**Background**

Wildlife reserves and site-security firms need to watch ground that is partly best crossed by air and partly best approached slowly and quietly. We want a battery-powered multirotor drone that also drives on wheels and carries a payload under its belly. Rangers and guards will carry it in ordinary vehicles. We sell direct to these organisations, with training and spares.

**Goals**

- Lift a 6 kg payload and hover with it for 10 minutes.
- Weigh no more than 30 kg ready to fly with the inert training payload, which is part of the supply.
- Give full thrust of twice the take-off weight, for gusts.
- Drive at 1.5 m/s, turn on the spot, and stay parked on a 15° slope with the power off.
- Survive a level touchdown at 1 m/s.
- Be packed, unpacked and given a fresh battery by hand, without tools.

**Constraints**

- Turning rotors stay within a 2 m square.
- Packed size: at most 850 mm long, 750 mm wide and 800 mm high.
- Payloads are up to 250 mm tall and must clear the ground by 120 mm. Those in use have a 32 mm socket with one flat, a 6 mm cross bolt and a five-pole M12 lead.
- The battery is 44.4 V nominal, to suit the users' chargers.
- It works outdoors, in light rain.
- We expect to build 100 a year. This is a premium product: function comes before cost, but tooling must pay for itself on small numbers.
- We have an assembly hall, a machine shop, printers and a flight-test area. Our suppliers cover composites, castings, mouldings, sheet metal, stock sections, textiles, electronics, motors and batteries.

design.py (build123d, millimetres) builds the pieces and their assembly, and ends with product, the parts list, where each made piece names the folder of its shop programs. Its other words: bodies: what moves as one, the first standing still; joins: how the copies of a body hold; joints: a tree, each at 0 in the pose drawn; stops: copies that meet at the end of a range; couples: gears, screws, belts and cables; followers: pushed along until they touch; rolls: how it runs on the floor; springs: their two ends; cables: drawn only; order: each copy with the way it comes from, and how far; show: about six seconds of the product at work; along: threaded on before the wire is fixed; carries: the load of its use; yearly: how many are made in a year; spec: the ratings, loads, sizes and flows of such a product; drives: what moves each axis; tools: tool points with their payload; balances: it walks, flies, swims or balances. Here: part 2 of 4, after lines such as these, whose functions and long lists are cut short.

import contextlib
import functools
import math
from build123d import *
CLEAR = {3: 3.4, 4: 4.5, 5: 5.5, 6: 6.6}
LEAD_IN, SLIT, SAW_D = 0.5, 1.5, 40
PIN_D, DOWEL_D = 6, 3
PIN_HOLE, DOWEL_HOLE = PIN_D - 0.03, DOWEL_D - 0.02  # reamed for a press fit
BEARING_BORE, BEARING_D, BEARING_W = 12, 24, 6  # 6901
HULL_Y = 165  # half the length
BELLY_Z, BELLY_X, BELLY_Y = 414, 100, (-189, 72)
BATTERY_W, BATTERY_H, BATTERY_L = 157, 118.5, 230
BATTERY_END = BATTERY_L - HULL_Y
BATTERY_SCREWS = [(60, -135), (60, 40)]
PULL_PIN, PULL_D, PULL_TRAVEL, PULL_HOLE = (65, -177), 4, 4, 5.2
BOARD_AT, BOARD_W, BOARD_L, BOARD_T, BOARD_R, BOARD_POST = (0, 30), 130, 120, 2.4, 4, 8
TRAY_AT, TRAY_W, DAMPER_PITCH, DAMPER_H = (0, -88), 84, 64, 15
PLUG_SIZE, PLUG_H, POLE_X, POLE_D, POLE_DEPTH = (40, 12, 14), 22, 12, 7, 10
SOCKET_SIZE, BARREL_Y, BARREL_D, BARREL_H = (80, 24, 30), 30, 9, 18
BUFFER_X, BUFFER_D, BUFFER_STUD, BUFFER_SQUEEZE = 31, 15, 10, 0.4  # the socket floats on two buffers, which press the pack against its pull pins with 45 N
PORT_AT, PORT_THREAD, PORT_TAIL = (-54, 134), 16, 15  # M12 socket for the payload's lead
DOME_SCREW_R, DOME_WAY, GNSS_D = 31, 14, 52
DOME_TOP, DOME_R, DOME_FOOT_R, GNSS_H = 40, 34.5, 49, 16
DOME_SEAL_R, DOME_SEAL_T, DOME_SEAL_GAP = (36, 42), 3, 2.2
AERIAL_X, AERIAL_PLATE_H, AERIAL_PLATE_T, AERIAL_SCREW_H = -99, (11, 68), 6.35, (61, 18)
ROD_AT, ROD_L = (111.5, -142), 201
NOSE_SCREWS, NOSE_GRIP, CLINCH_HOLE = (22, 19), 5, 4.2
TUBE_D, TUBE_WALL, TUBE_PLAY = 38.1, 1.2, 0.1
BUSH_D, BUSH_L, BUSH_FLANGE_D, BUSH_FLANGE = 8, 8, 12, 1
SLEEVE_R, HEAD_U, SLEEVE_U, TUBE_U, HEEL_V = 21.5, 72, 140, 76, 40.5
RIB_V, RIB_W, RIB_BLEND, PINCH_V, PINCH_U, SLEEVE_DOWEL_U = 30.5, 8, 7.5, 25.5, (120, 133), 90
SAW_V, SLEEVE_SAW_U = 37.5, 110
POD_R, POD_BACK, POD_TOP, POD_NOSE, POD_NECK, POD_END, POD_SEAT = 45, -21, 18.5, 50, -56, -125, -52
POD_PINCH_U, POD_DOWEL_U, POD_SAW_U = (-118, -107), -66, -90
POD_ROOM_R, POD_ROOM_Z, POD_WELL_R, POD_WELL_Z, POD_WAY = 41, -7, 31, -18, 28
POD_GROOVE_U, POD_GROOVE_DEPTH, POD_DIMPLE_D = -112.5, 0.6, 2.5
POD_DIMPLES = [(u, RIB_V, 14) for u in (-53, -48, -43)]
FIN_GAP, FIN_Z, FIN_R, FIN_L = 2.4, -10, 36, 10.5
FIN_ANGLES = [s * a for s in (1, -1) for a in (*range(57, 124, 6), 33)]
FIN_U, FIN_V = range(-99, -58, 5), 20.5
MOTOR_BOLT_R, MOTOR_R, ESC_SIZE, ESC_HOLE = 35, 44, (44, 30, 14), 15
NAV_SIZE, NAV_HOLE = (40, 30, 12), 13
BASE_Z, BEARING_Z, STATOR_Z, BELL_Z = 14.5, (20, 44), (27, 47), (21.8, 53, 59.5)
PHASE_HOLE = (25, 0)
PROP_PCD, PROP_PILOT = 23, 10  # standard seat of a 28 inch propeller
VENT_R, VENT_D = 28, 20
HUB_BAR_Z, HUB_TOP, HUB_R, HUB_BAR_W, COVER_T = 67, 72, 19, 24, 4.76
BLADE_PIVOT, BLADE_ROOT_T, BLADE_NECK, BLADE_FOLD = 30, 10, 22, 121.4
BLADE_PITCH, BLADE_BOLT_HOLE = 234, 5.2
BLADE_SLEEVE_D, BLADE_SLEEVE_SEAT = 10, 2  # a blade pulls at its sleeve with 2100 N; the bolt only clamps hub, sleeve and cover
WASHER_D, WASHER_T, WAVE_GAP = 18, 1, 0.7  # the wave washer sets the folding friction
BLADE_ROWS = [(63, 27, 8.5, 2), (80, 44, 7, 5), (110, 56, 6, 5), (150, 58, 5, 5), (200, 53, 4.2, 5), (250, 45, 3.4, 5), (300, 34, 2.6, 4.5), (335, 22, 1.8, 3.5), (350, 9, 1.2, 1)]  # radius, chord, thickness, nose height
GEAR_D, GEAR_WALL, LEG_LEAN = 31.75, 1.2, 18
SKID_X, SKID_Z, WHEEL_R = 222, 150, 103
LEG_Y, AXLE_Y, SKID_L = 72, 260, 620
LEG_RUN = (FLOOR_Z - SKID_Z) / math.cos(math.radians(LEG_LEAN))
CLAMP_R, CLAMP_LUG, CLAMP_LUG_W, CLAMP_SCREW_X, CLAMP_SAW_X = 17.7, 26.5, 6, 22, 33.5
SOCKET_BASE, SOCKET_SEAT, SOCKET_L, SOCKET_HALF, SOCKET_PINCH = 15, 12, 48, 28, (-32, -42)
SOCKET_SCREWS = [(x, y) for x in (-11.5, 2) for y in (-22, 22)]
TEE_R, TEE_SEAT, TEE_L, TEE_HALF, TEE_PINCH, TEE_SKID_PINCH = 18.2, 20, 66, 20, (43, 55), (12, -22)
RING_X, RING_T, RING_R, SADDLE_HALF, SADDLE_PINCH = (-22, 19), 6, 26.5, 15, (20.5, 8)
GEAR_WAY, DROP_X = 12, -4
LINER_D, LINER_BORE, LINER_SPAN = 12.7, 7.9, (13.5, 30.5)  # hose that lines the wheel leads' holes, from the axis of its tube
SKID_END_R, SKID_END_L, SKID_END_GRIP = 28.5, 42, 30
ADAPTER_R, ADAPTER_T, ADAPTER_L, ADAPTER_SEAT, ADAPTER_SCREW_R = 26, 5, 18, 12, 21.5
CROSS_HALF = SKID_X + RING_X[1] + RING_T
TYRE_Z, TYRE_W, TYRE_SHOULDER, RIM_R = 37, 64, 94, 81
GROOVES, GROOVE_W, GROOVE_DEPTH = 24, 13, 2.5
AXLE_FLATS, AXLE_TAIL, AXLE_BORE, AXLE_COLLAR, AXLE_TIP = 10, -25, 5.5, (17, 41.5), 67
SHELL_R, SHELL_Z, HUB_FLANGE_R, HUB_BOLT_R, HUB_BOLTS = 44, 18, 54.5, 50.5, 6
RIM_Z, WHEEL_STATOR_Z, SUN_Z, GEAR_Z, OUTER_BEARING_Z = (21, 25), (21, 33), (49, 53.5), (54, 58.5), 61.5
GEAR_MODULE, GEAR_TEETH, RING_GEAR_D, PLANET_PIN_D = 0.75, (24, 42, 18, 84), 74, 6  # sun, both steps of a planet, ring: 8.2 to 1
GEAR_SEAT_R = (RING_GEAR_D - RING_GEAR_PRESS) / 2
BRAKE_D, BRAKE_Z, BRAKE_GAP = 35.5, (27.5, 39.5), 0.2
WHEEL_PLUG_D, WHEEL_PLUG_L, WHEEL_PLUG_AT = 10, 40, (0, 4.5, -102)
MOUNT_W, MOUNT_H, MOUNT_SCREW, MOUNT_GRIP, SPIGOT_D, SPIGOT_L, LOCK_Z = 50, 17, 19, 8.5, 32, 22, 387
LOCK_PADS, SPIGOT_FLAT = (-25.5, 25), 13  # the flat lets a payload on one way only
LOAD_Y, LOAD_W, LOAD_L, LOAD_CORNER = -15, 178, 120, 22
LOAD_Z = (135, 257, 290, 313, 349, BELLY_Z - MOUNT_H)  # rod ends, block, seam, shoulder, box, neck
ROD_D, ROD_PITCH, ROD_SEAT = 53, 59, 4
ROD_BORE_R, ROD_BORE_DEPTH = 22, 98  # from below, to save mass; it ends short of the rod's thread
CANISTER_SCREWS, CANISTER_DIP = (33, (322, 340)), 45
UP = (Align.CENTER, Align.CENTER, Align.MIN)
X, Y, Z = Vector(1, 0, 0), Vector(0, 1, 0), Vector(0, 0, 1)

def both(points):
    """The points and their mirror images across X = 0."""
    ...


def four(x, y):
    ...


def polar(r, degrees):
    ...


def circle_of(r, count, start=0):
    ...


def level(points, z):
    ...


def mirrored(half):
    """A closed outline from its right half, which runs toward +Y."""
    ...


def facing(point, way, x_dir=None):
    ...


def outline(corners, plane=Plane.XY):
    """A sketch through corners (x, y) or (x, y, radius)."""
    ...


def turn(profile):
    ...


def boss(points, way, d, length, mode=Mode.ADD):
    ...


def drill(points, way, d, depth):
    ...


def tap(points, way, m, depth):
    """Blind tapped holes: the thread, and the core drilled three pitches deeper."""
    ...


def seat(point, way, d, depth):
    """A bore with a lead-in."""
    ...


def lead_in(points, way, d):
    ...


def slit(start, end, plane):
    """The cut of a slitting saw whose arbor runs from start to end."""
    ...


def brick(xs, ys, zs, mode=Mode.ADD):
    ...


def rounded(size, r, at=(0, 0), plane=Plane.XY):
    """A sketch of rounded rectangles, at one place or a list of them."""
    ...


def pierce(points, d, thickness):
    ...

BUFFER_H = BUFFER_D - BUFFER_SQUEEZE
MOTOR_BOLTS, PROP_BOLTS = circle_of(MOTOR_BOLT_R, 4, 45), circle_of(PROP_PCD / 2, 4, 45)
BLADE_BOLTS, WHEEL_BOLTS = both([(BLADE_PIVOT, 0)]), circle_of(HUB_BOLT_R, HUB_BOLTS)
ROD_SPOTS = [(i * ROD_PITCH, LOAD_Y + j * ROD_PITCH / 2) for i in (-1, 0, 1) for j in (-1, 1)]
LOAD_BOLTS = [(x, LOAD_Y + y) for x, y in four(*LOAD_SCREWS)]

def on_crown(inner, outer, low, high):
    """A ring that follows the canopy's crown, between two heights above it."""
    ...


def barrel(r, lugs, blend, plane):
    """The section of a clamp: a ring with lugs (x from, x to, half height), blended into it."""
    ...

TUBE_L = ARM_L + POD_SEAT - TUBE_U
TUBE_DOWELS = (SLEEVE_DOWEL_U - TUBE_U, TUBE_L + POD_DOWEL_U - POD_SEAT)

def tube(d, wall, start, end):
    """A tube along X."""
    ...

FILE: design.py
def make_arm_tube():
    with BuildPart() as arm:
        tube(TUBE_D, TUBE_WALL, 0, TUBE_L)
        drill([(u, 0, -TUBE_D) for u in TUBE_DOWELS], Z, DOWEL_D + 0.1, 2 * TUBE_D)
    return arm.part


# ---- Pods, motors and propellers ----

def pod_room():
    with BuildSketch(Plane.XY.offset(POD_ROOM_Z)) as sketch:
        Circle(POD_ROOM_R - 0.5)
        with PolarLocations(MOTOR_BOLT_R + 5, 4, 45):
            SlotCenterToCenter(10, 10, mode=Mode.SUBTRACT)
        fillet(sketch.vertices().filter_by(lambda p: abs(math.hypot(p.X, p.Y) - POD_ROOM_R + 0.5) < 1e-4 and abs(p.Y) > 1), 4.2)
    return sketch.sketch


def pod_neck(plane):
    with BuildSketch(plane) as sketch:
        add(barrel(SLEEVE_R, [(-RIB_V, RIB_V, RIB_W)], RIB_BLEND, Plane.XY))
        add(outline(mirrored([(13, POD_BACK), (RIB_V, -RIB_W)])))
        with Locations((0, POD_BACK - 5)):
            Rectangle(2 * RIB_V, 10, mode=Mode.SUBTRACT)
    return sketch.sketch


FINS = [(polar(FIN_R, a), polar(FIN_R + FIN_L, a)) for a in FIN_ANGLES] + [((u, s * FIN_V), (u, s * (FIN_V + FIN_L))) for u in FIN_U for s in (1, -1)]


def make_pod():
    pinch = [(u, v) for u in POD_PINCH_U for v in (PINCH_V, -PINCH_V)]
    bolts = level(MOTOR_BOLTS, POD_BACK)
    with BuildPart() as pod:
        with BuildSketch(Plane.XY.offset(POD_BACK)) as plan:
            Circle(POD_R)
            with Locations((POD_NOSE / 2, 0)):
                Rectangle(POD_NOSE, NAV_SIZE[0])
            with Locations((POD_NECK / 2, 0)):
                Rectangle(-POD_NECK, 2 * RIB_V)
            fillet(plan.vertices().filter_by(lambda p: abs(math.hypot(p.X, p.Y) - POD_R) < 1e-4 and abs(p.Y) > 1), RIB_BLEND)
        extrude(amount=POD_TOP - POD_BACK)
        extrude(pod_neck(Plane.YZ.offset(POD_END)), POD_NECK - POD_END)
        with BuildSketch(Plane.YZ.offset(POD_GROOVE_U)):  # the groove behind the collar
            Circle(POD_R)
            add(offset(pod_neck(Plane.XY), -POD_GROOVE_DEPTH, mode=Mode.PRIVATE), mode=Mode.SUBTRACT)
        extrude(amount=SLIT / 2, both=True, mode=Mode.SUBTRACT)
        brick((POD_NECK, POD_SEAT + 4), (-RIB_V, RIB_V), (POD_TOP, SLEEVE_R))
        seat((0, 0, POD_TOP), -Z, 2 * POD_ROOM_R, POD_TOP - BASE_Z)
        extrude(pod_room(), BASE_Z - POD_ROOM_Z, mode=Mode.SUBTRACT)
        drill([(0, 0, POD_WELL_Z)], Z, 2 * POD_WELL_R, POD_TOP - POD_WELL_Z)
        seat((POD_END, 0, 0), X, TUBE_D + TUBE_PLAY, POD_SEAT - POD_END)
        drill([(POD_SEAT, 0, 0)], X, POD_WAY, -POD_SEAT - POD_WELL_R + 4)
        for s in (1, -1):
            drill([(u, s * v, w) for u, v, w in POD_DIMPLES], -s * Y, POD_DIMPLE_D, 3)
        drill(bolts, Z, CLEAR[4], BASE_Z - POD_BACK)
        drill(bolts, Z, 7.5, 2)
        drill(both([(ESC_HOLE, 0, POD_BACK)]), Z, CLEAR[3], 4)
        drill([(POD_NOSE, 0, 0)], -X, 6, 11)
        tap([(POD_NOSE, v, 0) for v in (NAV_HOLE, -NAV_HOLE)], -X, 3, 6)
        drill([(POD_DOWEL_U, 0, POD_BACK)], Z, DOWEL_HOLE, 5)
        for v in (SAW_V, -SAW_V):
            slit((POD_END - SAW_D, v), (POD_SAW_U, v), Plane.XY)
        drill(level(pinch, RIB_W), Z, 7.5, SLEEVE_R)
        drill(level(pinch, 0), Z, CLEAR[4], SLEEVE_R)
        drill(level(pinch, 0), -Z, 4, SLEEVE_R)
        with BuildSketch(Plane.XY.offset(POD_BACK)):  # cooling slots round the rim and along the neck
            for inner, outer in FINS:
                SlotCenterPoint((Vector(inner) + Vector(outer)) / 2, outer, FIN_GAP)
        extrude(amount=FIN_Z - POD_BACK, mode=Mode.SUBTRACT)
    return pod.part


SEAT_R, SHAFT_R = BEARING_D / 2 - 0.005, BEARING_BORE / 2 + 0.005  # bearing seats M7, shafts m5
TOWER_R, TOWER_BORE_R, TOWER_TOP = 16, 10.5, BEARING_Z[1] + BEARING_W
BASE_PROFILE = [(30, BASE_Z), (POD_ROOM_R - 0.55, BASE_Z), (POD_ROOM_R - 0.05, BASE_Z + LEAD_IN), (POD_ROOM_R - 0.05, POD_TOP), (MOTOR_R, POD_TOP), (MOTOR_R, 21),
                (39.5, 21), (39.5, 23), (18, 23), (18, STATOR_Z[0]), (TOWER_R - 0.03, STATOR_Z[0]), (TOWER_R - 0.03, TOWER_TOP - LEAD_IN), (TOWER_R - 0.53, TOWER_TOP),
                (SEAT_R + LEAD_IN, TOWER_TOP), (SEAT_R, TOWER_TOP - LEAD_IN), (SEAT_R, BEARING_Z[1]), (TOWER_BORE_R, BEARING_Z[1]), (TOWER_BORE_R, BEARING_Z[0] + BEARING_W),
                (SEAT_R, BEARING_Z[0] + BEARING_W), (SEAT_R, BEARING_Z[0] + LEAD_IN), (SEAT_R + LEAD_IN, BEARING_Z[0]), (30, BEARING_Z[0])]
SHAFT_HEAD_Z, SHAFT_HEAD_R = 57, 7.5
SHAFT_END = BEARING_Z[0] + 0.3  # short of its washer, so that the screw clamps bell, spacers and inner rings as one stack
BELL_PROFILE = [(43, BELL_Z[0]), (MOTOR_R, BELL_Z[0]), (MOTOR_R, BELL_Z[2] - 1.5), (MOTOR_R - 1.5, BELL_Z[2]), (SHAFT_HEAD_R + 0.1, BELL_Z[2]),
                (SHAFT_HEAD_R + 0.1, SHAFT_HEAD_Z), (SHAFT_R - 0.02, SHAFT_HEAD_Z), (SHAFT_R - 0.02, BELL_Z[1]), (41, BELL_Z[1]), (41, STATOR_Z[1] + 1),
                (42.53, STATOR_Z[1] + 1), (42.53, BELL_Z[0] + LEAD_IN)]
SHAFT_PROFILE = [(0, SHAFT_END), (SHAFT_R - LEAD_IN, SHAFT_END), (SHAFT_R, SHAFT_END + LEAD_IN), (SHAFT_R, SHAFT_HEAD_Z), (SHAFT_HEAD_R, SHAFT_HEAD_Z),
                 (SHAFT_HEAD_R, BELL_Z[2] - 0.1), (PROP_PILOT / 2 - 0.03, BELL_Z[2] - 0.1), (PROP_PILOT / 2 - 0.03, 64), (PROP_PILOT / 2 - 0.53, 64.5), (0, 64.5)]
SPACER_R = (6.05, 7.7)
BELL_SPACER = [(SPACER_R[0], TOWER_TOP), (SPACER_R[1], TOWER_TOP), (SPACER_R[1], BELL_Z[1]), (SPACER_R[0], BELL_Z[1])]
SPACER_HALF, SPACER_Z = (BEARING_Z[1] - BEARING_Z[0] - BEARING_W) / 2, (sum(BEARING_Z) + BEARING_W) / 2
SPACER_END = [(SPACER_R[0], SPACER_HALF - LEAD_IN), (SPACER_R[0] + LEAD_IN, SPACER_HALF), (SPACER_R[1], SPACER_HALF), (SPACER_R[1], 2), (TOWER_BORE_R - 0.3, 1.5)]  # the collar centres it for the shaft
BEARING_SPACER = [(r, SPACER_Z - z) for r, z in SPACER_END] + [(r, SPACER_Z + z) for r, z in reversed(SPACER_END)]
SHAFT_TAP = 11


def make_motor_base():
    with BuildPart() as base:
        turn(BASE_PROFILE)
        drill(level(MOTOR_BOLTS, BASE_Z), Z, 4, 10)
        drill([(*PHASE_HOLE, BASE_Z)], Z, 8, 10)
    return base.part


def make_motor_bell():
    with BuildPart() as bell:
        turn(BELL_PROFILE)
        drill(level(circle_of(VENT_R, 6, 30), BELL_Z[1]), Z, VENT_D, 10)
        drill(level(PROP_BOLTS, BELL_Z[1]), Z, 4, 10)
    return bell.part


def make_motor_shaft():
    with BuildPart() as shaft:
        turn(SHAFT_PROFILE)
        tap([(0, 0, SHAFT_END)], Z, 5, SHAFT_TAP)
    return shaft.part


def make_bell_spacer():
    with BuildPart() as spacer:
        turn(BELL_SPACER)
    return spacer.part


def make_bearing_spacer():
    with BuildPart() as spacer:
        turn(BEARING_SPACER)
    return spacer.part


def hub_plan(z):
    return barrel(HUB_R, [(-BLADE_PIVOT, BLADE_PIVOT, HUB_BAR_W / 2)], 6, Plane.XY.offset(z))


def make_propeller_hub():
    with BuildPart() as hub:
        extrude(hub_plan(HUB_BAR_Z), HUB_TOP - HUB_BAR_Z)
        boss(level(BLADE_BOLTS, HUB_BAR_Z), Z, HUB_BAR_W, HUB_TOP - HUB_BAR_Z)
        boss([(0, 0, BELL_Z[2])], Z, 2 * HUB_R, HUB_BAR_Z - BELL_Z[2])
        for spots, d in ((PROP_BOLTS, CLEAR[4]), (BLADE_BOLTS, BLADE_BOLT_HOLE), ([(0, 0)], PROP_PILOT)):
            drill(level(spots, HUB_TOP), -Z, d, HUB_TOP - BELL_Z[2])
        drill(level(BLADE_BOLTS, HUB_TOP), -Z, BLADE_SLEEVE_D, BLADE_SLEEVE_SEAT)
        lead_in([(0, 0, BELL_Z[2])], Z, PROP_PILOT)
    return hub.part


def make_propeller_cover():
    with BuildPart() as cover:
        extrude(hub_plan(0), COVER_T)
        boss(level(BLADE_BOLTS, 0), Z, HUB_BAR_W, COVER_T)
        pierce(BLADE_BOLTS, BLADE_BOLT_HOLE, COVER_T)
        pierce(BLADE_BOLTS, BLADE_SLEEVE_D, BLADE_SLEEVE_SEAT)
        pierce(PROP_BOLTS, 7.5, COVER_T)
    return cover.part


BLADE_ROOM = BLADE_ROOT_T + 2 * WASHER_T + WAVE_GAP
BLADE_SLEEVE_R, BLADE_SLEEVE_L = BLADE_SLEEVE_D / 2 - 0.015, BLADE_ROOM + 2 * BLADE_SLEEVE_SEAT
BLADE_SLEEVE = [(BLADE_BOLT_HOLE / 2, 0), (BLADE_SLEEVE_R - 0.3, 0), (BLADE_SLEEVE_R, 0.3), (BLADE_SLEEVE_R, BLADE_SLEEVE_L - 0.3), (BLADE_SLEEVE_R - 0.3, BLADE_SLEEVE_L), (BLADE_BOLT_HOLE / 2, BLADE_SLEEVE_L)]


def make_blade_sleeve():
    with BuildPart() as sleeve:
        turn(BLADE_SLEEVE)
    return sleeve.part


def blade_section(x, chord, thickness, nose, angle, full=0.0):
    """An aerofoil across the span, its nose toward +Y; full blends it toward the oval of the neck."""
    points = []
    for k in range(16):
        t = 2 * math.pi * k / 16
        along = (1 - math.cos(t)) / 2
        height = thickness / 2 * math.sin(t) * (1 + (1 - full) * 0.55 * math.cos(t)) + (1 - full) * 0.14 * chord * along * (1 - along)
        y, z = polar(-along * chord, angle)
        dy, dz = polar(height, angle + 90)
        points.append((x, (0.38 + 0.12 * full) * chord + y + dy, nose + z + dz))
    return Wire([Edge.make_spline([Vector(p) for p in points], periodic=True, parameters=list(range(17)))])


@functools.cache
def make_right_hand_blade():
    """For a rotor that turns anticlockwise, seen from above."""
    neck = blade_section(23, BLADE_NECK - 2, BLADE_ROOT_T - 1, 0, 0, 1)
    foils = [blade_section(r - BLADE_PIVOT, chord, t, nose - 1.5, min(math.degrees(math.atan(BLADE_PITCH / (2 * math.pi * r))), 1.3 * (r - 53), 23)) for r, chord, t, nose in BLADE_ROWS]
    with BuildPart() as blade:
        extrude(outline([(-BLADE_NECK / 2, -BLADE_NECK / 2, 10.9), (23, -BLADE_NECK / 2), (23, BLADE_NECK / 2), (-BLADE_NECK / 2, BLADE_NECK / 2, 10.9)]), BLADE_ROOT_T / 2, both=True)
        add(Solid.make_loft([neck, *foils]))
        drill([(0, 0, BLADE_ROOT_T)], -Z, BLADE_SLEEVE_D + 0.02, 2 * BLADE_ROOT_T)
    return blade.part


def make_left_hand_blade():
    return mirror(make_right_hand_blade(), Plane.XZ)


# ---- Landing gear ----

GEAR_BORE, SOCKET_WAY = GEAR_D + TUBE_PLAY, 29


def leg_clamp(start, end, pinch, side):
    """A split sleeve along Z from start to its open end, with a lug toward side for two M3 screws."""
    way = math.copysign(1, end - start)
    lug_from = pinch[0] - 6 * way
    extrude(barrel(CLAMP_R, [(0, side * CLAMP_LUG, CLAMP_LUG_W)], RIB_BLEND, Plane.XY.offset(start)), end - start)
    waist = [(side * TEE_R, start), (side * TEE_R, lug_from, 4.2), (side * 40, lug_from), (side * 40, start)]
    extrude(outline(waist, Plane.XZ), CLAMP_R, both=True, mode=Mode.SUBTRACT)
    slit((side * CLAMP_SAW_X, end + SAW_D * way), (side * CLAMP_SAW_X, pinch[0] - 2 * way), Plane.XZ)
    spots = [(side * CLAMP_SCREW_X, 0, z) for z in pinch]
    drill([(x, -CLAMP_LUG_W, z) for x, _, z in spots], -Y, 6, CLAMP_R)
    drill(spots, -Y, CLEAR[3], CLAMP_R)
    drill(spots, Y, 3, CLAMP_R)


def make_leg_socket():
    """Z runs up the leg; the top face lies against the floor plate."""
    top = Plane.XY.rotated((0, LEG_LEAN, 0))
    with BuildPart() as socket:
        leg_clamp(-SOCKET_BASE, -SOCKET_L, SOCKET_PINCH, 1)
        extrude(rounded((2 * TEE_R, 2 * SOCKET_HALF), 5, plane=Plane.XY.offset(-SOCKET_BASE)), 2 * SOCKET_BASE)
        split(bisect_by=top, keep=Keep.BOTTOM)
        seat((0, 0, -SOCKET_L), Z, GEAR_BORE, SOCKET_L - SOCKET_SEAT)
        drill([(0, 0, -SOCKET_L)], Z, SOCKET_WAY, 2 * SOCKET_L)
        tap([top.from_local_coords(p) for p in SOCKET_SCREWS], -top.z_dir, 4, 9)
    return socket.part


def make_foot_tee():
    """Z runs up the leg, Y along the skid."""
    y, z = TEE_SKID_PINCH
    with BuildPart() as tee:
        leg_clamp(TEE_SEAT, TEE_L, TEE_PINCH, -1)
        ring = Plane((0, 0, 0), x_dir=Z, z_dir=Y)
        extrude(barrel(TEE_R, [(0, TEE_SEAT, TEE_R), (0, z - 5, CLAMP_LUG_W)], 6, ring), TEE_HALF, both=True)
        seat((0, -TEE_HALF, 0), Y, GEAR_BORE, 2 * TEE_HALF)
        seat((0, 0, TEE_L), -Z, GEAR_BORE, TEE_L - TEE_SEAT)
        drill([(0, 0, 0)], Z, GEAR_WAY + 4, TEE_SEAT)
        brick((-SLIT / 2, SLIT / 2), (-TEE_HALF, TEE_HALF), (z - 5, 0), Mode.SUBTRACT)
        drill([(CLAMP_LUG_W, s * y, z) for s in (1, -1)], X, 6, TEE_R)
        drill([(0, s * y, z) for s in (1, -1)], X, CLEAR[3], TEE_R)
        drill([(0, s * y, z) for s in (1, -1)], -X, 3, TEE_R)
    return tee.part


SADDLE_Z = SKID_Z - WHEEL_R
SADDLE_TOP = SADDLE_Z + 19


def make_axle_hanger():
    """X runs outward along the cross tube, Y along the skid."""
    inner, outer = RING_X[0], RING_X[1] + RING_T
    x, y = SADDLE_PINCH
    pinch = [(x, y), (x, -y)]
    section = [(inner, -RING_R), (inner + RING_T, -RING_R), (inner + RING_T, SADDLE_Z - 19, 6), (RING_X[1], SADDLE_Z - 19, 6), (RING_X[1], -RING_R),
               (outer, -RING_R), (outer, SADDLE_TOP), (inner, SADDLE_TOP, 20)]
    with BuildPart() as hanger:
        extrude(outline(section, Plane.XZ), RING_R, both=True)
        side = barrel(RING_R, [(0, SADDLE_TOP, SADDLE_HALF)], 8, Plane((0, 0, 0), x_dir=Z, z_dir=X))
        extrude(side, outer, both=True, mode=Mode.INTERSECT)
        brick((inner, outer), (-RING_R, RING_R), (-RING_R, -24), Mode.SUBTRACT)
        seat((inner, 0, 0), X, GEAR_BORE, outer - inner)
        drill([(0, -SADDLE_HALF, SADDLE_Z)], Y, GEAR_BORE, 2 * SADDLE_HALF)
        lead_in([(0, SADDLE_HALF, SADDLE_Z)], -Y, GEAR_BORE)
        screws = [(inner, s * ADAPTER_SCREW_R, 0) for s in (1, -1)]
        drill(screws, X, 7.5, RING_T)
        drill(screws, X, CLEAR[4], outer - inner)
        drill([(DROP_X, 0, 0)], Z, GEAR_WAY, SADDLE_Z)
        brick((0, outer), (-RING_R, RING_R), (SADDLE_Z - SLIT / 2, SADDLE_Z + SLIT / 2), Mode.SUBTRACT)
        drill(level(pinch, SADDLE_TOP), -Z, CLEAR[4], SADDLE_TOP - SADDLE_Z)
        tap(level(pinch, SADDLE_Z), -Z, 4, 8)
    return hanger.part


LEG_L = LEG_RUN - SOCKET_SEAT - TEE_SEAT
SKID_HOLES = [((s * LEG_Y, 0, 0), (0, *polar(1, 90 - LEG_LEAN))) for s in (1, -1)] + [((s * AXLE_Y, -DROP_X, 0), (0, 0, -1)) for s in (1, -1)]


def make_leg():
    with BuildPart() as leg:
        tube(GEAR_D, GEAR_WALL, 0, LEG_L)
    return leg.part


def make_skid():
    """Along X, with +Y inboard."""
    with BuildPart() as skid:
        tube(GEAR_D, GEAR_WALL, -SKID_L / 2, SKID_L / 2)
        for start, way in SKID_HOLES:
            drill([start], way, GEAR_WAY, GEAR_D)
    return skid.part


def make_cross_tube():
    with BuildPart() as cross:
        tube(GEAR_D, GEAR_WALL, -CROSS_HALF, CROSS_HALF)
        drill(both([(SKID_X + DROP_X, 0, 0)]), Z, GEAR_WAY, GEAR_D)
    return cross.part


SKID_END_PROFILE = [(GEAR_D / 2 - 0.15, 0), (20, 0), (20.5, 22, 1.5), (24, 22, 1.5), (24.5, 0), (SKID_END_R, 0), (SKID_END_R - 0.3, 27, 4), (17, SKID_END_L - 5, 2), (0, SKID_END_L - 5),
                    (0, SKID_END_GRIP), (GEAR_D / 2 - 0.3, SKID_END_GRIP)]


def make_skid_end():
    with BuildPart() as end:
        turn(SKID_END_PROFILE)
    return end.part


# ---- Wheels ----

PLUG_R = GEAR_D / 2 - GEAR_WALL - 0.12
AXLE_R, COLLAR_R = BEARING_BORE / 2 - 0.01, 7.75  # the standing inner rings slide on, with retaining compound
ADAPTER_PROFILE = [(AXLE_FLATS / 2, -ADAPTER_L), (PLUG_R - LEAD_IN, -ADAPTER_L), (PLUG_R, LEAD_IN - ADAPTER_L), (PLUG_R, -ADAPTER_T), (ADAPTER_R, -ADAPTER_T), (ADAPTER_R, -LEAD_IN),
                   (ADAPTER_R - LEAD_IN, 0), (AXLE_R + 0.02 + LEAD_IN, 0), (AXLE_R + 0.02, -LEAD_IN), (AXLE_R + 0.02, -ADAPTER_SEAT), (AXLE_FLATS / 2, -ADAPTER_SEAT)]
AXLE_PROFILE = [(0, AXLE_TAIL), (AXLE_R - 0.7, AXLE_TAIL), (AXLE_R, AXLE_TAIL + 0.7), (AXLE_R, AXLE_COLLAR[0]), (COLLAR_R, AXLE_COLLAR[0]), (COLLAR_R, AXLE_COLLAR[1] - 0.3),
                (COLLAR_R - 0.3, AXLE_COLLAR[1]), (AXLE_R, AXLE_COLLAR[1]), (AXLE_R, AXLE_TIP - LEAD_IN), (AXLE_R - LEAD_IN, AXLE_TIP), (0, AXLE_TIP)]
AXLE_DRILLED, AXLE_THREAD_END, FLATS_END, ADAPTER_SLOT_END = AXLE_COLLAR[0] + 1, 2 - ADAPTER_L, 0.5 - ADAPTER_SEAT, 0.3 - ADAPTER_SEAT
WINDOW_Z, WINDOW_L, WINDOW_W = AXLE_COLLAR[0] + 3, 12, 5.6
INNER_BEARING_Z, SEAL_Z, SEAL_R, SEAL_W = AXLE_COLLAR[0] - BEARING_W, 5, (8, 12), 5
AXLE_SLEEVE = [(SPACER_R[0], 0), (SEAL_R[0], 0), (SEAL_R[0], INNER_BEARING_Z - LEAD_IN), (SEAL_R[0] - LEAD_IN, INNER_BEARING_Z), (SPACER_R[0], INNER_BEARING_Z)]
COVER_RELIEF, COVER_TOP = (15, 41.5, 14), SHELL_Z + 2.5  # inner radius, outer radius, floor
COVER_PROFILE = [(SEAL_R[1] + LEAD_IN, SEAL_Z), (15, SEAL_Z), (16, 12), (HUB_FLANGE_R, 12), (HUB_FLANGE_R, SHELL_Z), (SHELL_R - 0.03, SHELL_Z), (SHELL_R - 0.03, COVER_TOP - LEAD_IN),
                 (SHELL_R - 0.53, COVER_TOP), (COVER_RELIEF[1], COVER_TOP), (COVER_RELIEF[1], AXLE_COLLAR[0]), (SEAT_R + LEAD_IN, AXLE_COLLAR[0]), (SEAT_R, AXLE_COLLAR[0] - LEAD_IN),
                 (SEAT_R, INNER_BEARING_Z), (10.5, INNER_BEARING_Z), (10.5, SEAL_Z + SEAL_W), (SEAL_R[1], SEAL_Z + SEAL_W), (SEAL_R[1], SEAL_Z + LEAD_IN)]
SHELL_END, SHELL_WELL, GEAR_MOUTH = TYRE_Z + TYRE_W / 2, OUTER_BEARING_Z + BEARING_W, GEAR_Z[0] - 0.2
SHELL_PROFILE = [(SHELL_R + LEAD_IN, SHELL_Z), (HUB_FLANGE_R, SHELL_Z), (HUB_FLANGE_R, RIM_Z[0]), (SHELL_R + 1.5, RIM_Z[0]), (SHELL_R + 1.5, 55), (35, 63), (16, 63), (14, SHELL_END), (0, SHELL_END),
                 (0, SHELL_WELL + 0.3), (10, SHELL_WELL + 0.3), (10, SHELL_WELL), (SEAT_R, SHELL_WELL), (SEAT_R, OUTER_BEARING_Z + LEAD_IN), (SEAT_R + LEAD_IN, OUTER_BEARING_Z), (33, OUTER_BEARING_Z),
                 (33, GEAR_Z[1]), (GEAR_SEAT_R, GEAR_Z[1]), (GEAR_SEAT_R, GEAR_MOUTH + LEAD_IN), (GEAR_SEAT_R + LEAD_IN, GEAR_MOUTH), (SHELL_R, GEAR_MOUTH), (SHELL_R, SHELL_Z + LEAD_IN)]


def make_axle_adapter():
    """Its bore carries the axle at full diameter; the slot behind it takes the axle's flats."""
    with BuildPart() as adapter:
        turn(ADAPTER_PROFILE)
        extrude(rounded((AXLE_FLATS + 0.1, 15.5), 4.2, plane=Plane.XY.offset(-ADAPTER_L)), ADAPTER_L + ADAPTER_SLOT_END, mode=Mode.SUBTRACT)
        drill(both([(ADAPTER_SCREW_R, 0, 0)]), -Z, 4, ADAPTER_T)
    return adapter.part


def make_axle():
    """Its nut clamps collar, inner bearing, sleeve and adapter with 8 kN. Landing at 1 m/s bends it with 205 MPa."""
    with BuildPart() as axle:
        turn(AXLE_PROFILE)
        drill([(0, 0, AXLE_TAIL)], Z, AXLE_BORE, AXLE_DRILLED - AXLE_TAIL)
        for s in (1, -1):  # flats that take the wheel's torque from the planet carrier to the adapter
            for span in ((AXLE_TAIL, FLATS_END), (GEAR_Z[0], AXLE_TIP)):
                brick((s * AXLE_FLATS / 2, s * 10), (-10, 10), span, Mode.SUBTRACT)
        with BuildSketch(Plane.YZ.offset(-WINDOW_W / 2)):
            with Locations((0, WINDOW_Z)):
                SlotOverall(WINDOW_L, WINDOW_W, rotation=90)
        extrude(amount=BEARING_BORE, mode=Mode.SUBTRACT)
    return axle.part


def make_axle_sleeve():
    with BuildPart() as sleeve:
        turn(AXLE_SLEEVE)
    return sleeve.part


def make_hub_cover():
    inner, outer, floor = COVER_RELIEF
    with BuildPart() as cover:
        turn(COVER_PROFILE)
        with BuildSketch(Plane.XY.offset(floor)):
            Circle(outer)
            Circle(inner, mode=Mode.SUBTRACT)
        extrude(amount=10, mode=Mode.SUBTRACT)
        drill(level(WHEEL_BOLTS, 0), Z, 4, SHELL_Z)
    return cover.part


def make_hub_shell():
    with BuildPart() as shell:
        turn(SHELL_PROFILE)
        drill(level(WHEEL_BOLTS, SHELL_Z), Z, CLEAR[4], RIM_Z[0] - SHELL_Z)
    return shell.part


TYRE_BEAD, BEAD_R, TYRE_STRETCH = 26, RIM_R + 1.4, 1.6


RIM_EDGES = (TYRE_Z - TYRE_BEAD - 3, TYRE_Z + TYRE_BEAD + 3)
RIM_WEB = [(SHELL_R + 1.8, RIM_Z[0]), (57.2, RIM_Z[0]), (RIM_R - 3, TYRE_Z - 3)]  # its inboard face


def make_rim():
    low, high = RIM_EDGES
    band, web = RIM_R - 2.4, RIM_Z[1] - RIM_Z[0]
    section = [*RIM_WEB[:2], (*RIM_WEB[2], 0.8), (band, low), (BEAD_R, low), (BEAD_R, low + 2), (RIM_R, low + 3, 1), (RIM_R, high - 3, 1), (BEAD_R, high - 2), (BEAD_R, high),
               (band, high), (RIM_R - 3, TYRE_Z - 3 + web, 0.8), (56.2, RIM_Z[1], 3), (RIM_WEB[0][0] + 0.1, RIM_Z[1])]
    with BuildPart() as rim:
        turn(section)
        drill(level(WHEEL_BOLTS, RIM_Z[0]), Z, CLEAR[4], web)
        with Locations(*level(circle_of(67.2, 2 * HUB_BOLTS, 15), RIM_Z[0])):
            Cone(7.6, 8.2, 20, align=UP, mode=Mode.SUBTRACT)
    return rim.part


def tyre_crown(depth):
    half = TYRE_W / 2
    with BuildSketch(Plane.XZ) as sketch:
        with BuildLine():
            ThreePointArc((TYRE_SHOULDER - depth, -half), (WHEEL_R - depth, 0), (TYRE_SHOULDER - depth, half))
            Polyline((TYRE_SHOULDER - depth, half), (BEAD_R + 0.2, half), (BEAD_R + 0.2, TYRE_BEAD + 1), (RIM_R - TYRE_STRETCH, TYRE_BEAD - 0.5), (RIM_R - TYRE_STRETCH, 0.5 - TYRE_BEAD),
                     (BEAD_R + 0.2, -TYRE_BEAD - 1), (BEAD_R + 0.2, -half), (TYRE_SHOULDER - depth, -half))
        make_face()
    return sketch.sketch


def make_tyre():
    with BuildPart() as groove:
        with BuildSketch(Plane.YZ.offset(RIM_R)):
            with Locations((0, TYRE_W / 2 + 1.5)):
                SlotOverall(TYRE_W, GROOVE_W, rotation=90)
        extrude(amount=WHEEL_R)
        revolve(tyre_crown(GROOVE_DEPTH).rotate(Axis.Z, -20), Axis.Z, 40, mode=Mode.SUBTRACT)
        brick((0, TYRE_SHOULDER - GROOVE_DEPTH - 2), (-20, 20), (0, 2 * TYRE_W), Mode.SUBTRACT)
    with BuildPart() as tyre:
        revolve(tyre_crown(0), Axis.Z)
        for start, flip in ((4, 0), (4 + 180 / GROOVES, 180)):
            with Locations(*[Rot(0, 0, start + k * 360 / GROOVES) * Rot(flip, 0, 0) for k in range(GROOVES)]):
                add(groove.part, mode=Mode.SUBTRACT)
        with BuildSketch():  # cushion cells
            with PolarLocations(87.6, 2 * GROOVES, 4):
                SlotOverall(8.5, 6.5, rotation=90)
        extrude(amount=TYRE_W / 2, both=True, mode=Mode.SUBTRACT)
    return tyre.part


# ---- Payload mount and inert dummy ----

MOUNT_DIMPLES = both([(12, -MOUNT_W / 2, -5)])


def spigot_section(z, play):
    with BuildSketch(Plane.XY.offset(z)) as sketch:
        Circle(SPIGOT_D / 2 + play)
        with Locations((SPIGOT_FLAT + play, 0)):
            Rectangle(SPIGOT_D, SPIGOT_D, align=(Align.MIN, Align.CENTER), mode=Mode.SUBTRACT)
    return sketch.sketch


def make_payload_mount():
    screws = four(MOUNT_SCREW, MOUNT_SCREW)
    with BuildPart() as mount:
        extrude(rounded((MOUNT_W, MOUNT_W), 4), -MOUNT_H)
        extrude(spigot_section(-MOUNT_H, -0.05), -SPIGOT_L)
        drill([(0, 0, 0)], -Z, 20, MOUNT_H + SPIGOT_L)
        drill(level(screws, 0), -Z, CLEAR[4], MOUNT_H)
        drill(level(screws, -MOUNT_H), Z, 7.5, MOUNT_H - MOUNT_GRIP)
        drill([(0, -MOUNT_W / 2, LOCK_Z - BELLY_Z)], Y, PIN_D + 0.2, MOUNT_W)
        drill(MOUNT_DIMPLES, Y, 3.5, 2)
    return mount.part

def load_plan(z, inset=0):
    return rounded((LOAD_W - 2 * inset, LOAD_L - 2 * inset), LOAD_CORNER - inset, (0, LOAD_Y), Plane.XY.offset(z))


LOAD_FRONT = LOAD_Y + LOAD_L / 2
CANISTER_BOLTS = both([(CANISTER_SCREWS[0], z) for z in CANISTER_SCREWS[1]])


def make_dummy_head():
    _, _, seam, shoulder, box, neck = LOAD_Z
    box_l = LOAD_L - 22
    box_y = LOAD_FRONT - box_l / 2
    with BuildPart() as head:
        extrude(load_plan(seam), shoulder - seam)
        chamfer(head.faces().sort_by(Axis.Z)[-1].edges(), 2)
        extrude(rounded((102, box_l), 3, (0, box_y), Plane.XY.offset(seam)), box - seam)
        for y in (LOAD_Y - 25, LOAD_Y + 35):  # gussets
            extrude(outline(mirrored([(62, shoulder - 1), (50, shoulder + 11)]), Plane.XZ.offset(-y)), 3, both=True)
        turn([(0, box - 1), (26, box - 1), (26, box + 8), (25, box + 9), (25, box + 17), (24, box + 18), (24, neck - 20), (23, neck - 19), (23, neck), (0, neck)])
        for angle in (30, 60, 120, 150, 210, 240, 300, 330):  # grip ribs
            boss([(*polar(23.4, angle), box - 1)], Z, 5, neck - box - 8)
        brick((-6, 6), LOCK_PADS, (LOCK_Z - 6, LOCK_Z + 6))
        extrude(load_plan(seam, 2.5), shoulder - seam - 3, mode=Mode.SUBTRACT)
        extrude(rounded((96, box_l - 6), 2, (0, box_y), Plane.XY.offset(seam)), box - seam - 4, mode=Mode.SUBTRACT)
        boss(level(LOAD_BOLTS, seam), Z, 15, shoulder - seam - 2.5)
        drill(level(LOAD_BOLTS, seam), Z, 3.3, 16)
        boss([(x, LOAD_FRONT - 1, z) for x, z in CANISTER_BOLTS], -Y, 10, 14)
        drill([(x, LOAD_FRONT, z) for x, z in CANISTER_BOLTS], -Y, 3.3, 13)
        extrude(spigot_section(box - 5, 0.15), neck, mode=Mode.SUBTRACT)
        lead_in([(0, 0, neck)], -Z, SPIGOT_D + 0.3)
        drill([(0, -30, LOCK_Z)], Y, PIN_D + 0.4, 60)
        extrude(rounded((3.5, 7), 1, [(k * 11.8, shoulder + 9) for k in range(-3, 4)], Plane.XZ.offset(box_l - LOAD_FRONT)), -4, mode=Mode.SUBTRACT)
    return head.part


def make_dummy_block():
    _, low, seam, *_ = LOAD_Z
    floor = low + ROD_SEAT + 4
    with BuildPart() as block:
        extrude(load_plan(low), seam - low)
        chamfer(block.faces().sort_by(Axis.Z)[0].edges(), 1)
        chamfer(block.faces().sort_by(Axis.Z)[-1].edges(), 0.6)
        pad = mirrored([(LOAD_W / 2 - 1, low + 1), (LOAD_W / 2 + 3, low + 5), (LOAD_W / 2 + 3, seam - 4), (LOAD_W / 2 - 1, seam - 1)])
        extrude(outline(pad, Plane.XZ.offset(-LOAD_Y)), 14, both=True)
        extrude(load_plan(floor, 2.5), seam - floor, mode=Mode.SUBTRACT)
        boss(level(LOAD_BOLTS, floor), Z, 15, seam - floor)
        drill(level(ROD_SPOTS, low), Z, ROD_D + 0.4, ROD_SEAT)
        drill(level(ROD_SPOTS, low), Z, CLEAR[6], floor - low)
        drill(level(LOAD_BOLTS, low), Z, 4.6, seam - low)
        drill(level(LOAD_BOLTS, low), Z, 8.6, seam - low - 5)
        for z, h in ((seam - 7, 12), (seam - 19, 3)):  # catch recesses
            extrude(rounded((7, h), 0.8, both([(ROD_PITCH / 2, z)]), Plane.XZ.offset(LOAD_L - LOAD_FRONT)), -1.5, mode=Mode.SUBTRACT)
    return block.part


ROD_LENGTH = LOAD_Z[1] + ROD_SEAT - LOAD_Z[0]
ROD_PROFILE = [(0, ROD_BORE_DEPTH), (ROD_BORE_R, ROD_BORE_DEPTH), (ROD_BORE_R, 0), (ROD_D / 2 - 0.8, 0), (ROD_D / 2, 0.8), (ROD_D / 2, ROD_LENGTH - LEAD_IN), (ROD_D / 2 - LEAD_IN, ROD_LENGTH), (0, ROD_LENGTH)]
ROD_TAP = 18


def make_dummy_rod():
    with BuildPart() as rod:
        turn(ROD_PROFILE)
        tap([(0, 0, ROD_LENGTH)], -Z, 6, ROD_TAP)
    return rod.part


def make_dummy_canister():
    axis = Plane((0, LOAD_FRONT + 34, 284), x_dir=X, z_dir=(0, *polar(1, -CANISTER_DIP)))
    face = Plane.XZ.offset(-LOAD_FRONT)
    with BuildPart() as canister:
        extrude(outline(mirrored([(20, 282, 4), (47, 312, 4), (44.5, 369, 2)]), face), -8)
        extrude(outline(mirrored([(20, 282, 4), (24, 312, 4), (24, 360, 4)]), face), -44)
        revolve(outline([(0, -18), (24, -18, 4), (28, 0), (28, 34), (42, 100), (44.5, 101), (44.5, 114, 2), (0, 114)], Plane(axis.origin, x_dir=X, z_dir=-axis.y_dir)), Axis(axis.origin, axis.z_dir))
        revolve(outline([(0, -14), (22, -14), (25.5, 1), (25.5, 34), (40, 102), (40, 111), (0, 111)], Plane(axis.origin, x_dir=X, z_dir=-axis.y_dir)), Axis(axis.origin, axis.z_dir), mode=Mode.SUBTRACT)
        extrude(outline(mirrored([(16, 287, 2), (20, 312, 2), (20, 345, 2)]), face), -40, mode=Mode.SUBTRACT)
        drill([(x, LOAD_FRONT, z) for x, z in CANISTER_BOLTS], Y, 4.6, 8)
    return canister.part


# ---- Bought parts ----

CAP_HEAD = {3: (5.5, 2.5), 4: (7, 3), 5: (8.5, 4), 6: (10, 5)}  # head, key
BUTTON_HEAD = {3: (5.7, 1.65, 2), 4: (7.6, 2.2, 2.5)}  # head, height, key
TAPPING_HEAD = {2.9: (5.5, 2.4), 4.2: (8, 3.1)}
LOCKNUT = {3: (5.5, 2.4, 4), 5: (8, 4.7, 6.2), 6: (10, 5.2, 7)}  # flats, hexagon, height


def hexagon(flats, z, height, mode=Mode.ADD):
    with BuildSketch(Plane.XY.offset(z)) as sketch:
        RegularPolygon(flats / 2, 6, major_radius=False)
    extrude(sketch.sketch, height, mode=mode)


def shank(m, length):
    return [(0, -length), (0.38 * m, -length), (m / 2, 0.12 * m - length), (m / 2, 0)]


def cap_screw(m, length):
    head, key = CAP_HEAD[m]
    with BuildPart() as screw:
        turn([*shank(m, length), (head / 2, 0), (head / 2, 0.9 * m), (head / 2 - 0.1 * m, m), (0, m)])
        hexagon(key, m, -0.55 * m, Mode.SUBTRACT)
    return screw.part


def button_screw(m, length):
    head, height, key = BUTTON_HEAD[m]
    with BuildPart() as screw:
        turn([*shank(m, length), (head / 2, 0), (head / 2, 0.15 * height), (0.36 * head, 0.72 * height), (0.22 * head, height), (0, height)])
        hexagon(key, height, -0.6 * height, Mode.SUBTRACT)
    return screw.part


def set_screw(m, length):
    with BuildPart() as screw:
        turn([*shank(m, length), (0, 0)])
        hexagon(m / 2, 0, -0.45 * m, Mode.SUBTRACT)
    return screw.part


def tapping_screw(d, length):
    head, height = TAPPING_HEAD[d]
    with BuildPart() as screw:
        turn([(0, -length), (0.1 * d, -length), (d / 2, 0.8 * d - length), (d / 2, 0), (head / 2, 0), (head / 2, 0.55 * height), (0.33 * head, height), (0, height)])
        for a, b in ((0.25 * head, 0.35), (0.35, 0.25 * head)):
            brick((-a, a), (-b, b), (0.4 * height, height), Mode.SUBTRACT)
    return screw.part


def nut(m, flats, height, collar=0):
    with BuildPart() as part:
        hexagon(flats, 0, height)
        if collar:
            Cylinder(0.46 * flats, collar, align=UP)
        pierce([(0, 0)], m, height + collar)
    return part.part


def ring(bore, outside, height):
    with BuildPart() as part:
        Cylinder(outside / 2, height, align=UP)
        pierce([(0, 0)], bore, height)
    return part.part


def race(bore, outside):
    """A bearing's ring, with its edges broken."""
    a, b, c = bore / 2, outside / 2, 0.3
    return lathe_part([(a + c, 0), (b - c, 0), (b, c), (b, BEARING_W - c), (b - c, BEARING_W), (a + c, BEARING_W), (a, BEARING_W - c), (a, c)])


def lathe_part(profile):
    with BuildPart() as part:
        turn(profile)
    return part.part


def dowel(d, length):
    return lathe_part([(0, 0), (0.4 * d, 0), (d / 2, 0.1 * d), (d / 2, length - 0.1 * d), (0.4 * d, length), (0, length)])


def module(size, holes=(), m=3, depth=6, r=3):
    """A potted electronic unit with tapped holes in its underside."""
    with BuildPart() as unit:
        extrude(rounded(size, r), size[2])
        chamfer(unit.faces().sort_by(Axis.Z)[-1].edges(), 1)
        if holes:
            pierce(holes, m, depth)
    return unit.part


def slotted_ring(profile, count, inner, outer, width):
    with BuildPart() as part:
        turn(profile)
        with PolarLocations((inner + outer) / 2, count):
            Box(outer - inner, width, 200, mode=Mode.SUBTRACT)
    return part.part


def make_rotor_stator():
    a, b = STATOR_Z
    return slotted_ring([(TOWER_R, a + 0.3), (TOWER_R + 0.3, a), (24, a), (25, a - 3), (36, a - 3), (37, a), (39.6, a), (39.6, b), (37, b), (36, b + 3), (25, b + 3), (24, b), (TOWER_R, b)], 36, 25, 41, 1.2)


def make_magnet_ring():
    a, b = STATOR_Z[0] - 1, STATOR_Z[1] + 1
    return slotted_ring([(40, a), (42.5, a), (42.5, b - 0.3), (42.2, b), (40, b)], 42, 39, 41.5, 1)


def make_wheel_stator():
    (a, b), bore, web = WHEEL_STATOR_Z, COLLAR_R + 0.02, BRAKE_Z[0]
    return slotted_ring([(bore, web - 2), (18, web - 2), (18, a), (21, a - 3), (30, a - 3), (31, a), (33, a), (33, b), (31, b), (30, b + 3), (21, b + 3), (18, b), (18, web), (9, web), (9, b + 4), (bore, b + 4)], 18, 21, 34, 2)


SUN_R, PLANET_R, PINION_R, RING_GEAR_R = [GEAR_MODULE * teeth / 2 for teeth in GEAR_TEETH]  # pitch radii
PLANETS, SUN_CUP_R, SUN_SEAT = circle_of(SUN_R + PLANET_R, 3), 13.5, (AXLE_COLLAR[1], AXLE_COLLAR[1] + BEARING_W)


def make_wheel_rotor():
    (low, high), mouth, bore = SUN_SEAT, WHEEL_STATOR_Z[0] - 1, SUN_CUP_R - 0.015
    return lathe_part([(33.4, mouth), (37.5, mouth), (37.5, low + 2), (16, low + 2), (15, high), (bore, high), (bore, low), (33.4, low)])


def make_brake_magnet():
    return lathe_part([(9.02, BRAKE_Z[0]), (BRAKE_D / 2, BRAKE_Z[0]), (BRAKE_D / 2, BRAKE_Z[1] - BRAKE_GAP), (9.02, BRAKE_Z[1] - BRAKE_GAP)])


def make_brake_armature():
    return lathe_part([(10, BRAKE_Z[1]), (BRAKE_D / 2, BRAKE_Z[1]), (BRAKE_D / 2, SUN_SEAT[0]), (10, SUN_SEAT[0])])


def make_sun_gear():
    """Its cup takes the rotor outside and the rotor's bearing inside."""
    (low, high), bore, root = SUN_SEAT, AXLE_R + 0.3, SUN_Z[0] - 0.3
    return lathe_part([(SEAT_R, low), (SUN_CUP_R, low), (SUN_CUP_R, high), (15, high), (15, root), (SUN_R, root), (SUN_R, SUN_Z[1]), (bore, SUN_Z[1]), (bore, high + 0.3), (10, high + 0.3), (10, high), (SEAT_R, high)])


def make_planet_gear():
    bore, (low, knee), top = PLANET_PIN_D / 2 + 0.02, SUN_Z, GEAR_Z[1]
    return lathe_part([(bore, low), (PLANET_R - 0.1, low), (PLANET_R - 0.1, knee - 0.2), (PINION_R - 0.1, knee - 0.2), (PINION_R - 0.1, top), (bore, top)])


def make_planet_carrier():
    plate, head = GEAR_Z[1] + 0.2, SUN_Z[0] - 0.1
    with BuildPart() as carrier:
        turn([(0, GEAR_Z[0]), (7.7, GEAR_Z[0]), (7.7, plate), (30, plate), (30, OUTER_BEARING_Z - 0.6), (7.7, OUTER_BEARING_Z - 0.6), (7.7, OUTER_BEARING_Z), (0, OUTER_BEARING_Z)])
        boss(level(PLANETS, head), Z, PLANET_PIN_D, plate - head)
        boss(level(PLANETS, head), -Z, PLANET_PIN_D + 3, 1)
        with BuildSketch():
            Circle(AXLE_R + 0.02)
            Rectangle(AXLE_FLATS + 0.04, 20, mode=Mode.INTERSECT)
        extrude(amount=AXLE_TIP, mode=Mode.SUBTRACT)
    return carrier.part


def make_ring_gear():
    r, (low, high) = RING_GEAR_D / 2, GEAR_Z
    return lathe_part([(RING_GEAR_R, low), (r, low), (r, high - 0.4), (r - 0.4, high), (RING_GEAR_R, high)])


def make_wheel_plug():
    r, length = WHEEL_PLUG_D / 2, WHEEL_PLUG_L
    return lathe_part([(0, 0), (r - 2, 0), (r, 8), (r, length - 8), (r - 2, length), (0, length)])


def grommet(hole, bore, flange, panel):
    a, b, c = bore / 2, hole / 2, flange / 2
    return lathe_part([(a, 1.8, 0.4), (c, 1.8, 0.7), (c, 0), (b, 0), (b, -panel), (c, -panel), (c, -panel - 1.8, 0.7), (a, -panel - 1.8, 0.4)])


def make_shaft_seal():
    r, h, w = SEAL_R[0], SEAL_R[1] - SEAL_R[0], SEAL_W
    case = [(0.93, 0), (1, 0.1), (1, 0.9), (0.93, 1), (0.76, 1), (0.72, 0.95), (0.72, 0.28)]
    lip = [(0.3, 0.28), (0.25, 0.42), (0.36, 0.6), (0.36, 0.88), (0.3, 0.95), (0.23, 0.95), (0, 0.72), (0.205, 0.28), (0.22, 0)]
    return lathe_part([(r + a * h, b * w) for a, b in case] + [(r + a * w, b * w) for a, b in lip])


def make_clinch_nut():
    return lathe_part([(1.5, -0.9), (CLINCH_HOLE / 2, -0.9), (CLINCH_HOLE / 2, 0), (3.15, 0), (3.15, 1.5), (1.5, 1.5)])


def make_threaded_insert():
    return lathe_part([(1.5, -6), (2, -6), (2, 0), (1.5, 0)])


def make_dome_seal():
    """Drawn free, and so a little into the canopy."""
    return on_crown(*DOME_SEAL_R, DOME_SEAL_GAP - DOME_SEAL_T, DOME_SEAL_GAP)


def make_board_post():
    with BuildPart() as post:
        turn([(1.5, 0), (2.8, 0), (3.245, 0.44), (3.245, BOARD_POST - 0.44), (2.8, BOARD_POST), (1.5, BOARD_POST)])
        with BuildSketch():
            RegularPolygon(2.75, 6, major_radius=False, rotation=30)
        extrude(amount=BOARD_POST, mode=Mode.INTERSECT)
    return post.part


def make_cable_liner():
    return ring(LINER_BORE, LINER_D, LINER_SPAN[1] - LINER_SPAN[0])


def make_hinge_bush():
    bottom = BUSH_FLANGE - BUSH_L
    return lathe_part([(PIN_D / 2, bottom), (BUSH_D / 2 - 0.3, bottom), (BUSH_D / 2, bottom + 0.5), (BUSH_D / 2, 0), (BUSH_FLANGE_D / 2, 0), (BUSH_FLANGE_D / 2, BUSH_FLANGE), (PIN_D / 2, BUSH_FLANGE)])


def make_navigation_lamp():
    with BuildPart() as lamp:
        extrude(rounded(NAV_SIZE, 5), NAV_SIZE[2])
        fillet(lamp.faces().sort_by(Axis.Z)[-1].edges(), 3)
        brick((-NAV_SIZE[0], NAV_SIZE[0]), (-0.3, 0.3), (NAV_SIZE[2] - 0.5, NAV_SIZE[2]), Mode.SUBTRACT)
        pierce(both([(NAV_HOLE, 0)]), CLEAR[3], NAV_SIZE[2])
        drill(both([(NAV_HOLE, 0, 7)]), Z, 6, NAV_SIZE[2])
    return lamp.part


def plug_section(y, z, play=0.0):
    """The battery's plug, keyed by one cut corner."""
    a, b = PLUG_SIZE[0] / 2 + play, PLUG_SIZE[2] / 2 + play
    return outline([(-a, z - b), (a, z - b), (a, z + b - 4), (a - 4, z + b), (-a, z + b)], Plane.XZ.offset(-y))


def make_battery():
    with BuildPart() as pack:
        brick((-BATTERY_W / 2, BATTERY_W / 2), (-HULL_Y, BATTERY_END), (0, BATTERY_H))
        fillet(pack.edges(), 2)
        extrude(plug_section(BATTERY_END, PLUG_H), -PLUG_SIZE[1])
        drill(both([(POLE_X, BATTERY_END + PLUG_SIZE[1], PLUG_H)]), -Y, POLE_D + 0.02, POLE_DEPTH + 1)
        pierce(both(BATTERY_SCREWS), 4, 8)
    return pack.part


def make_battery_socket():
    """Its origin is the middle of its mouth."""
    width, length, height = SOCKET_SIZE
    with BuildPart() as socket:
        extrude(rounded((width, height), 3, plane=Plane.XZ), -length)
        extrude(plug_section(0, 0, 0.2), -PLUG_SIZE[1] - 0.5, mode=Mode.SUBTRACT)
        loft([plug_section(0, 0, 1.5).face(), plug_section(2.5, 0, 0.2).face()], mode=Mode.SUBTRACT)  # lead-in
        drill(both([(POLE_X, 0, 0)]), Y, POLE_D, length)
        drill(both([(BUFFER_X, length, 0)]), -Y, 4, BUFFER_STUD + 2)
    return socket.part


def make_socket_contact():
    """A pole with an upright barrel for its lead."""
    tip = PLUG_SIZE[1] - POLE_DEPTH
    with BuildPart() as contact:
        boss([(0, tip, 0)], Y, POLE_D, BARREL_Y - tip)
        chamfer(contact.faces().sort_by(Axis.Y)[0].edges(), 0.7)
        boss([(0, BARREL_Y, -BARREL_D / 2)], Z, BARREL_D, BARREL_H + BARREL_D / 2)
    return contact.part


def make_socket_buffer():
    """Drawn squeezed by the pack."""
    return lathe_part([*shank(4, BUFFER_STUD), (BUFFER_D / 2, 0), (BUFFER_D / 2, BUFFER_H), (2, BUFFER_H), (2, BUFFER_H - 4), (0, BUFFER_H - 4)])


def make_payload_socket():
    return lathe_part([*shank(PORT_THREAD, PORT_TAIL), (10, 0), (10, 3.6), (9.6, 4), (6, 4), (6, -5), (4.2, -5), (4.2, 3.5), (0, 3.5)])


def make_pull_pin_body():
    with BuildPart() as body:
        hexagon(10, 0, 5)
        turn([(0, -8), (3.4, -8), (4, -7.4), (4, 0), (3.5, 0), (3.5, 11), (0, 11)])
        drill([(0, 0, -8)], Z, PULL_D + 0.06, 20)
    return body.part


def make_pull_pin():
    tip = -8 - PULL_TRAVEL
    with BuildPart() as pin:
        turn([(0, tip), (PULL_D / 2 - 1.2, tip), (PULL_D / 2, tip + 1.2), (PULL_D / 2, 11.2), (3, 11.2), (3, 17), (0, 17)])
        with Locations(Location((0, 0, 26), (90, 0, 0))):
            Torus(11.2, 0.8)
    return pin.part


def make_rod_antenna():
    return lathe_part([(0, 9), (3, 9), (3, 0), (7, 0), (7, -33), (9, -35), (9, -64), (8.2, -65), (8.8, -66), (8.8, -110), (7.2, -ROD_L, 6.5), (0, -ROD_L)])


def aerial_base(stand):
    return lathe_part([(0, -AERIAL_PLATE_T), (3, -AERIAL_PLATE_T), (3, 0), (4.5, 0), (4.5, stand - 8.2), (2.5, stand - 8.2), (2.5, stand - 1), (0, stand - 1)])


def aerial_whip(stand, length):
    with BuildPart() as whip:
        turn([(2.53, stand - 8), (4.6, stand - 8), (4.6, stand + 1.6, 2), (0, stand + 1.6), (0, stand - 0.9), (2.53, stand - 0.9)])
        revolve(outline([(3, 0), (3, 3.4), (12, 4.4), (length, 3.8, 3.4), (length, 0)], Plane.XY.offset(stand - 3)), Axis((0, 0, stand - 3), X))
    return whip.part


def make_push_button():
    return lathe_part([(0, -11), (3.5, -11), (3.5, 0), (4.2, 0), (4.2, 1), (3.4, 1), (3.4, 3, 1), (0, 3)])


def lens_unit(d):
    return lathe_part([(0, -14), (d / 2, -14), (d / 2, 0), (d / 2 + 1, 0), (d / 2 + 1, 1.2), (d / 2 - 2, 1.2), (d / 2 - 3, 0), (d / 4, 1.2), (0, 1.6)])


def make_damper():
    return lathe_part([(0, 5), (2, 5), (2, 0), (7.5, 0), (7.5, 1.5), (6.5, DAMPER_H / 2), (7.5, DAMPER_H - 1.5), (7.5, DAMPER_H), (2, DAMPER_H), (2, DAMPER_H - 5), (0, DAMPER_H - 5)])


def make_satellite_antenna():
    return lathe_part([(0, 0), (GNSS_D / 2, 0), (GNSS_D / 2, GNSS_H, 4), (0, GNSS_H)])


# ---- Layout and order of assembly ----

PLACES, BODIES, FASTENERS = {}, {"frame": []}, {}
JOINS, JOINTS, STOPS, COUPLES, FOLLOWERS, SPRINGS, DRIVES, WHEELS, CABLES = [], [], [], [], [], [], [], [], []
STEPS = [[]]
HOME = Location()


def xyz(v):
    return [round(c, 4) for c in v]


def way_of(frame, v):
    return Vector(v).transform(Plane(frame).reverse_transform, is_direction=True)


def spot_of(frame, *p):
    return (frame * Pos(*p)).position


def put(piece, place, body="frame"):
    PLACES.setdefault(piece, []).append(place)
    name = f"{piece}-{len(PLACES[piece])}"
    BODIES.setdefault(body, []).append(name)
    return name


def step(names, way=None, travel=0):
    STEPS[-1].append({"put": names, **({"from": xyz(way), "travel": travel} if way is not None else {})})
    return names


def fit(piece, place, way=None, travel=0, body="frame"):
    return step([put(piece, place, body)], way, travel)[0]


def fit_all(piece, frame, points, way, travel, body="frame"):
    """Copies at points of a frame, each with its own Z toward the side that it comes from."""
    return step([put(piece, frame * facing(p, way), body) for p in points], way_of(frame, way), travel)


def screws(kind, size, length, frame, points, way, body="frame", travel=0):
    """Screws whose heads bear at the points and look toward way. Every metal thread without a locknut, the plain nuts' too, gets medium thread lock."""
    standard = {"Cap": "ISO4762 M", "Button": "ISO7380 M", "Tapping": "TAPPING "}[kind]
    piece = f"{kind} screw {size}x{length}"
    FASTENERS[piece] = f"{standard}{size}x{length}"
    return fit_all(piece, frame, points, way, travel or length + 5, body)


def bearing(place, inner_body, outer_body, way, travel):
    return step([put("Bearing inner ring", place, inner_body), put("Bearing outer ring", place, outer_body)], way, travel)


def join(how, *pairs):
    JOINS.extend([a, b, how] for a, b in pairs)


def hinge(name, on, at, axis, **more):
    JOINTS.append({"name": name, "type": "hinge", "on": on, "moves": name, "at": xyz(at), "axis": xyz(axis), **more})


def slide(name, on, at, axis, travel):
    JOINTS.append({"name": name, "type": "slide", "on": on, "moves": name, "at": xyz(at), "axis": xyz(axis), "range": [0, travel]})


def seat_spring(piece, sizes, seat, on, pushes):
    """A coil spring that stands on its seat, along that frame's Z."""
    copy = fit(piece, seat, way_of(seat, Z), 2 * sizes["fitted_length"] + 5, on)
    SPRINGS.append({"copy": copy, "from": [on, xyz(seat.position)], "to": [pushes, xyz(spot_of(seat, 0, 0, sizes["fitted_length"]))]})


@contextlib.contextmanager
def group(name, way=None, travel=0, path=None):
    STEPS.append([])
    yield
    steps = STEPS.pop()
    STEPS[-1] += [{"group": name, "steps": steps}, {"put": ["@" + name], **({"path": path} if path else {"from": xyz(way), "travel": travel})}]


# name: side (+1 right), end (+1 front)
CORNERS = {"front left": (-1, 1), "front right": (1, 1), "rear left": (-1, -1), "rear right": (1, -1)}
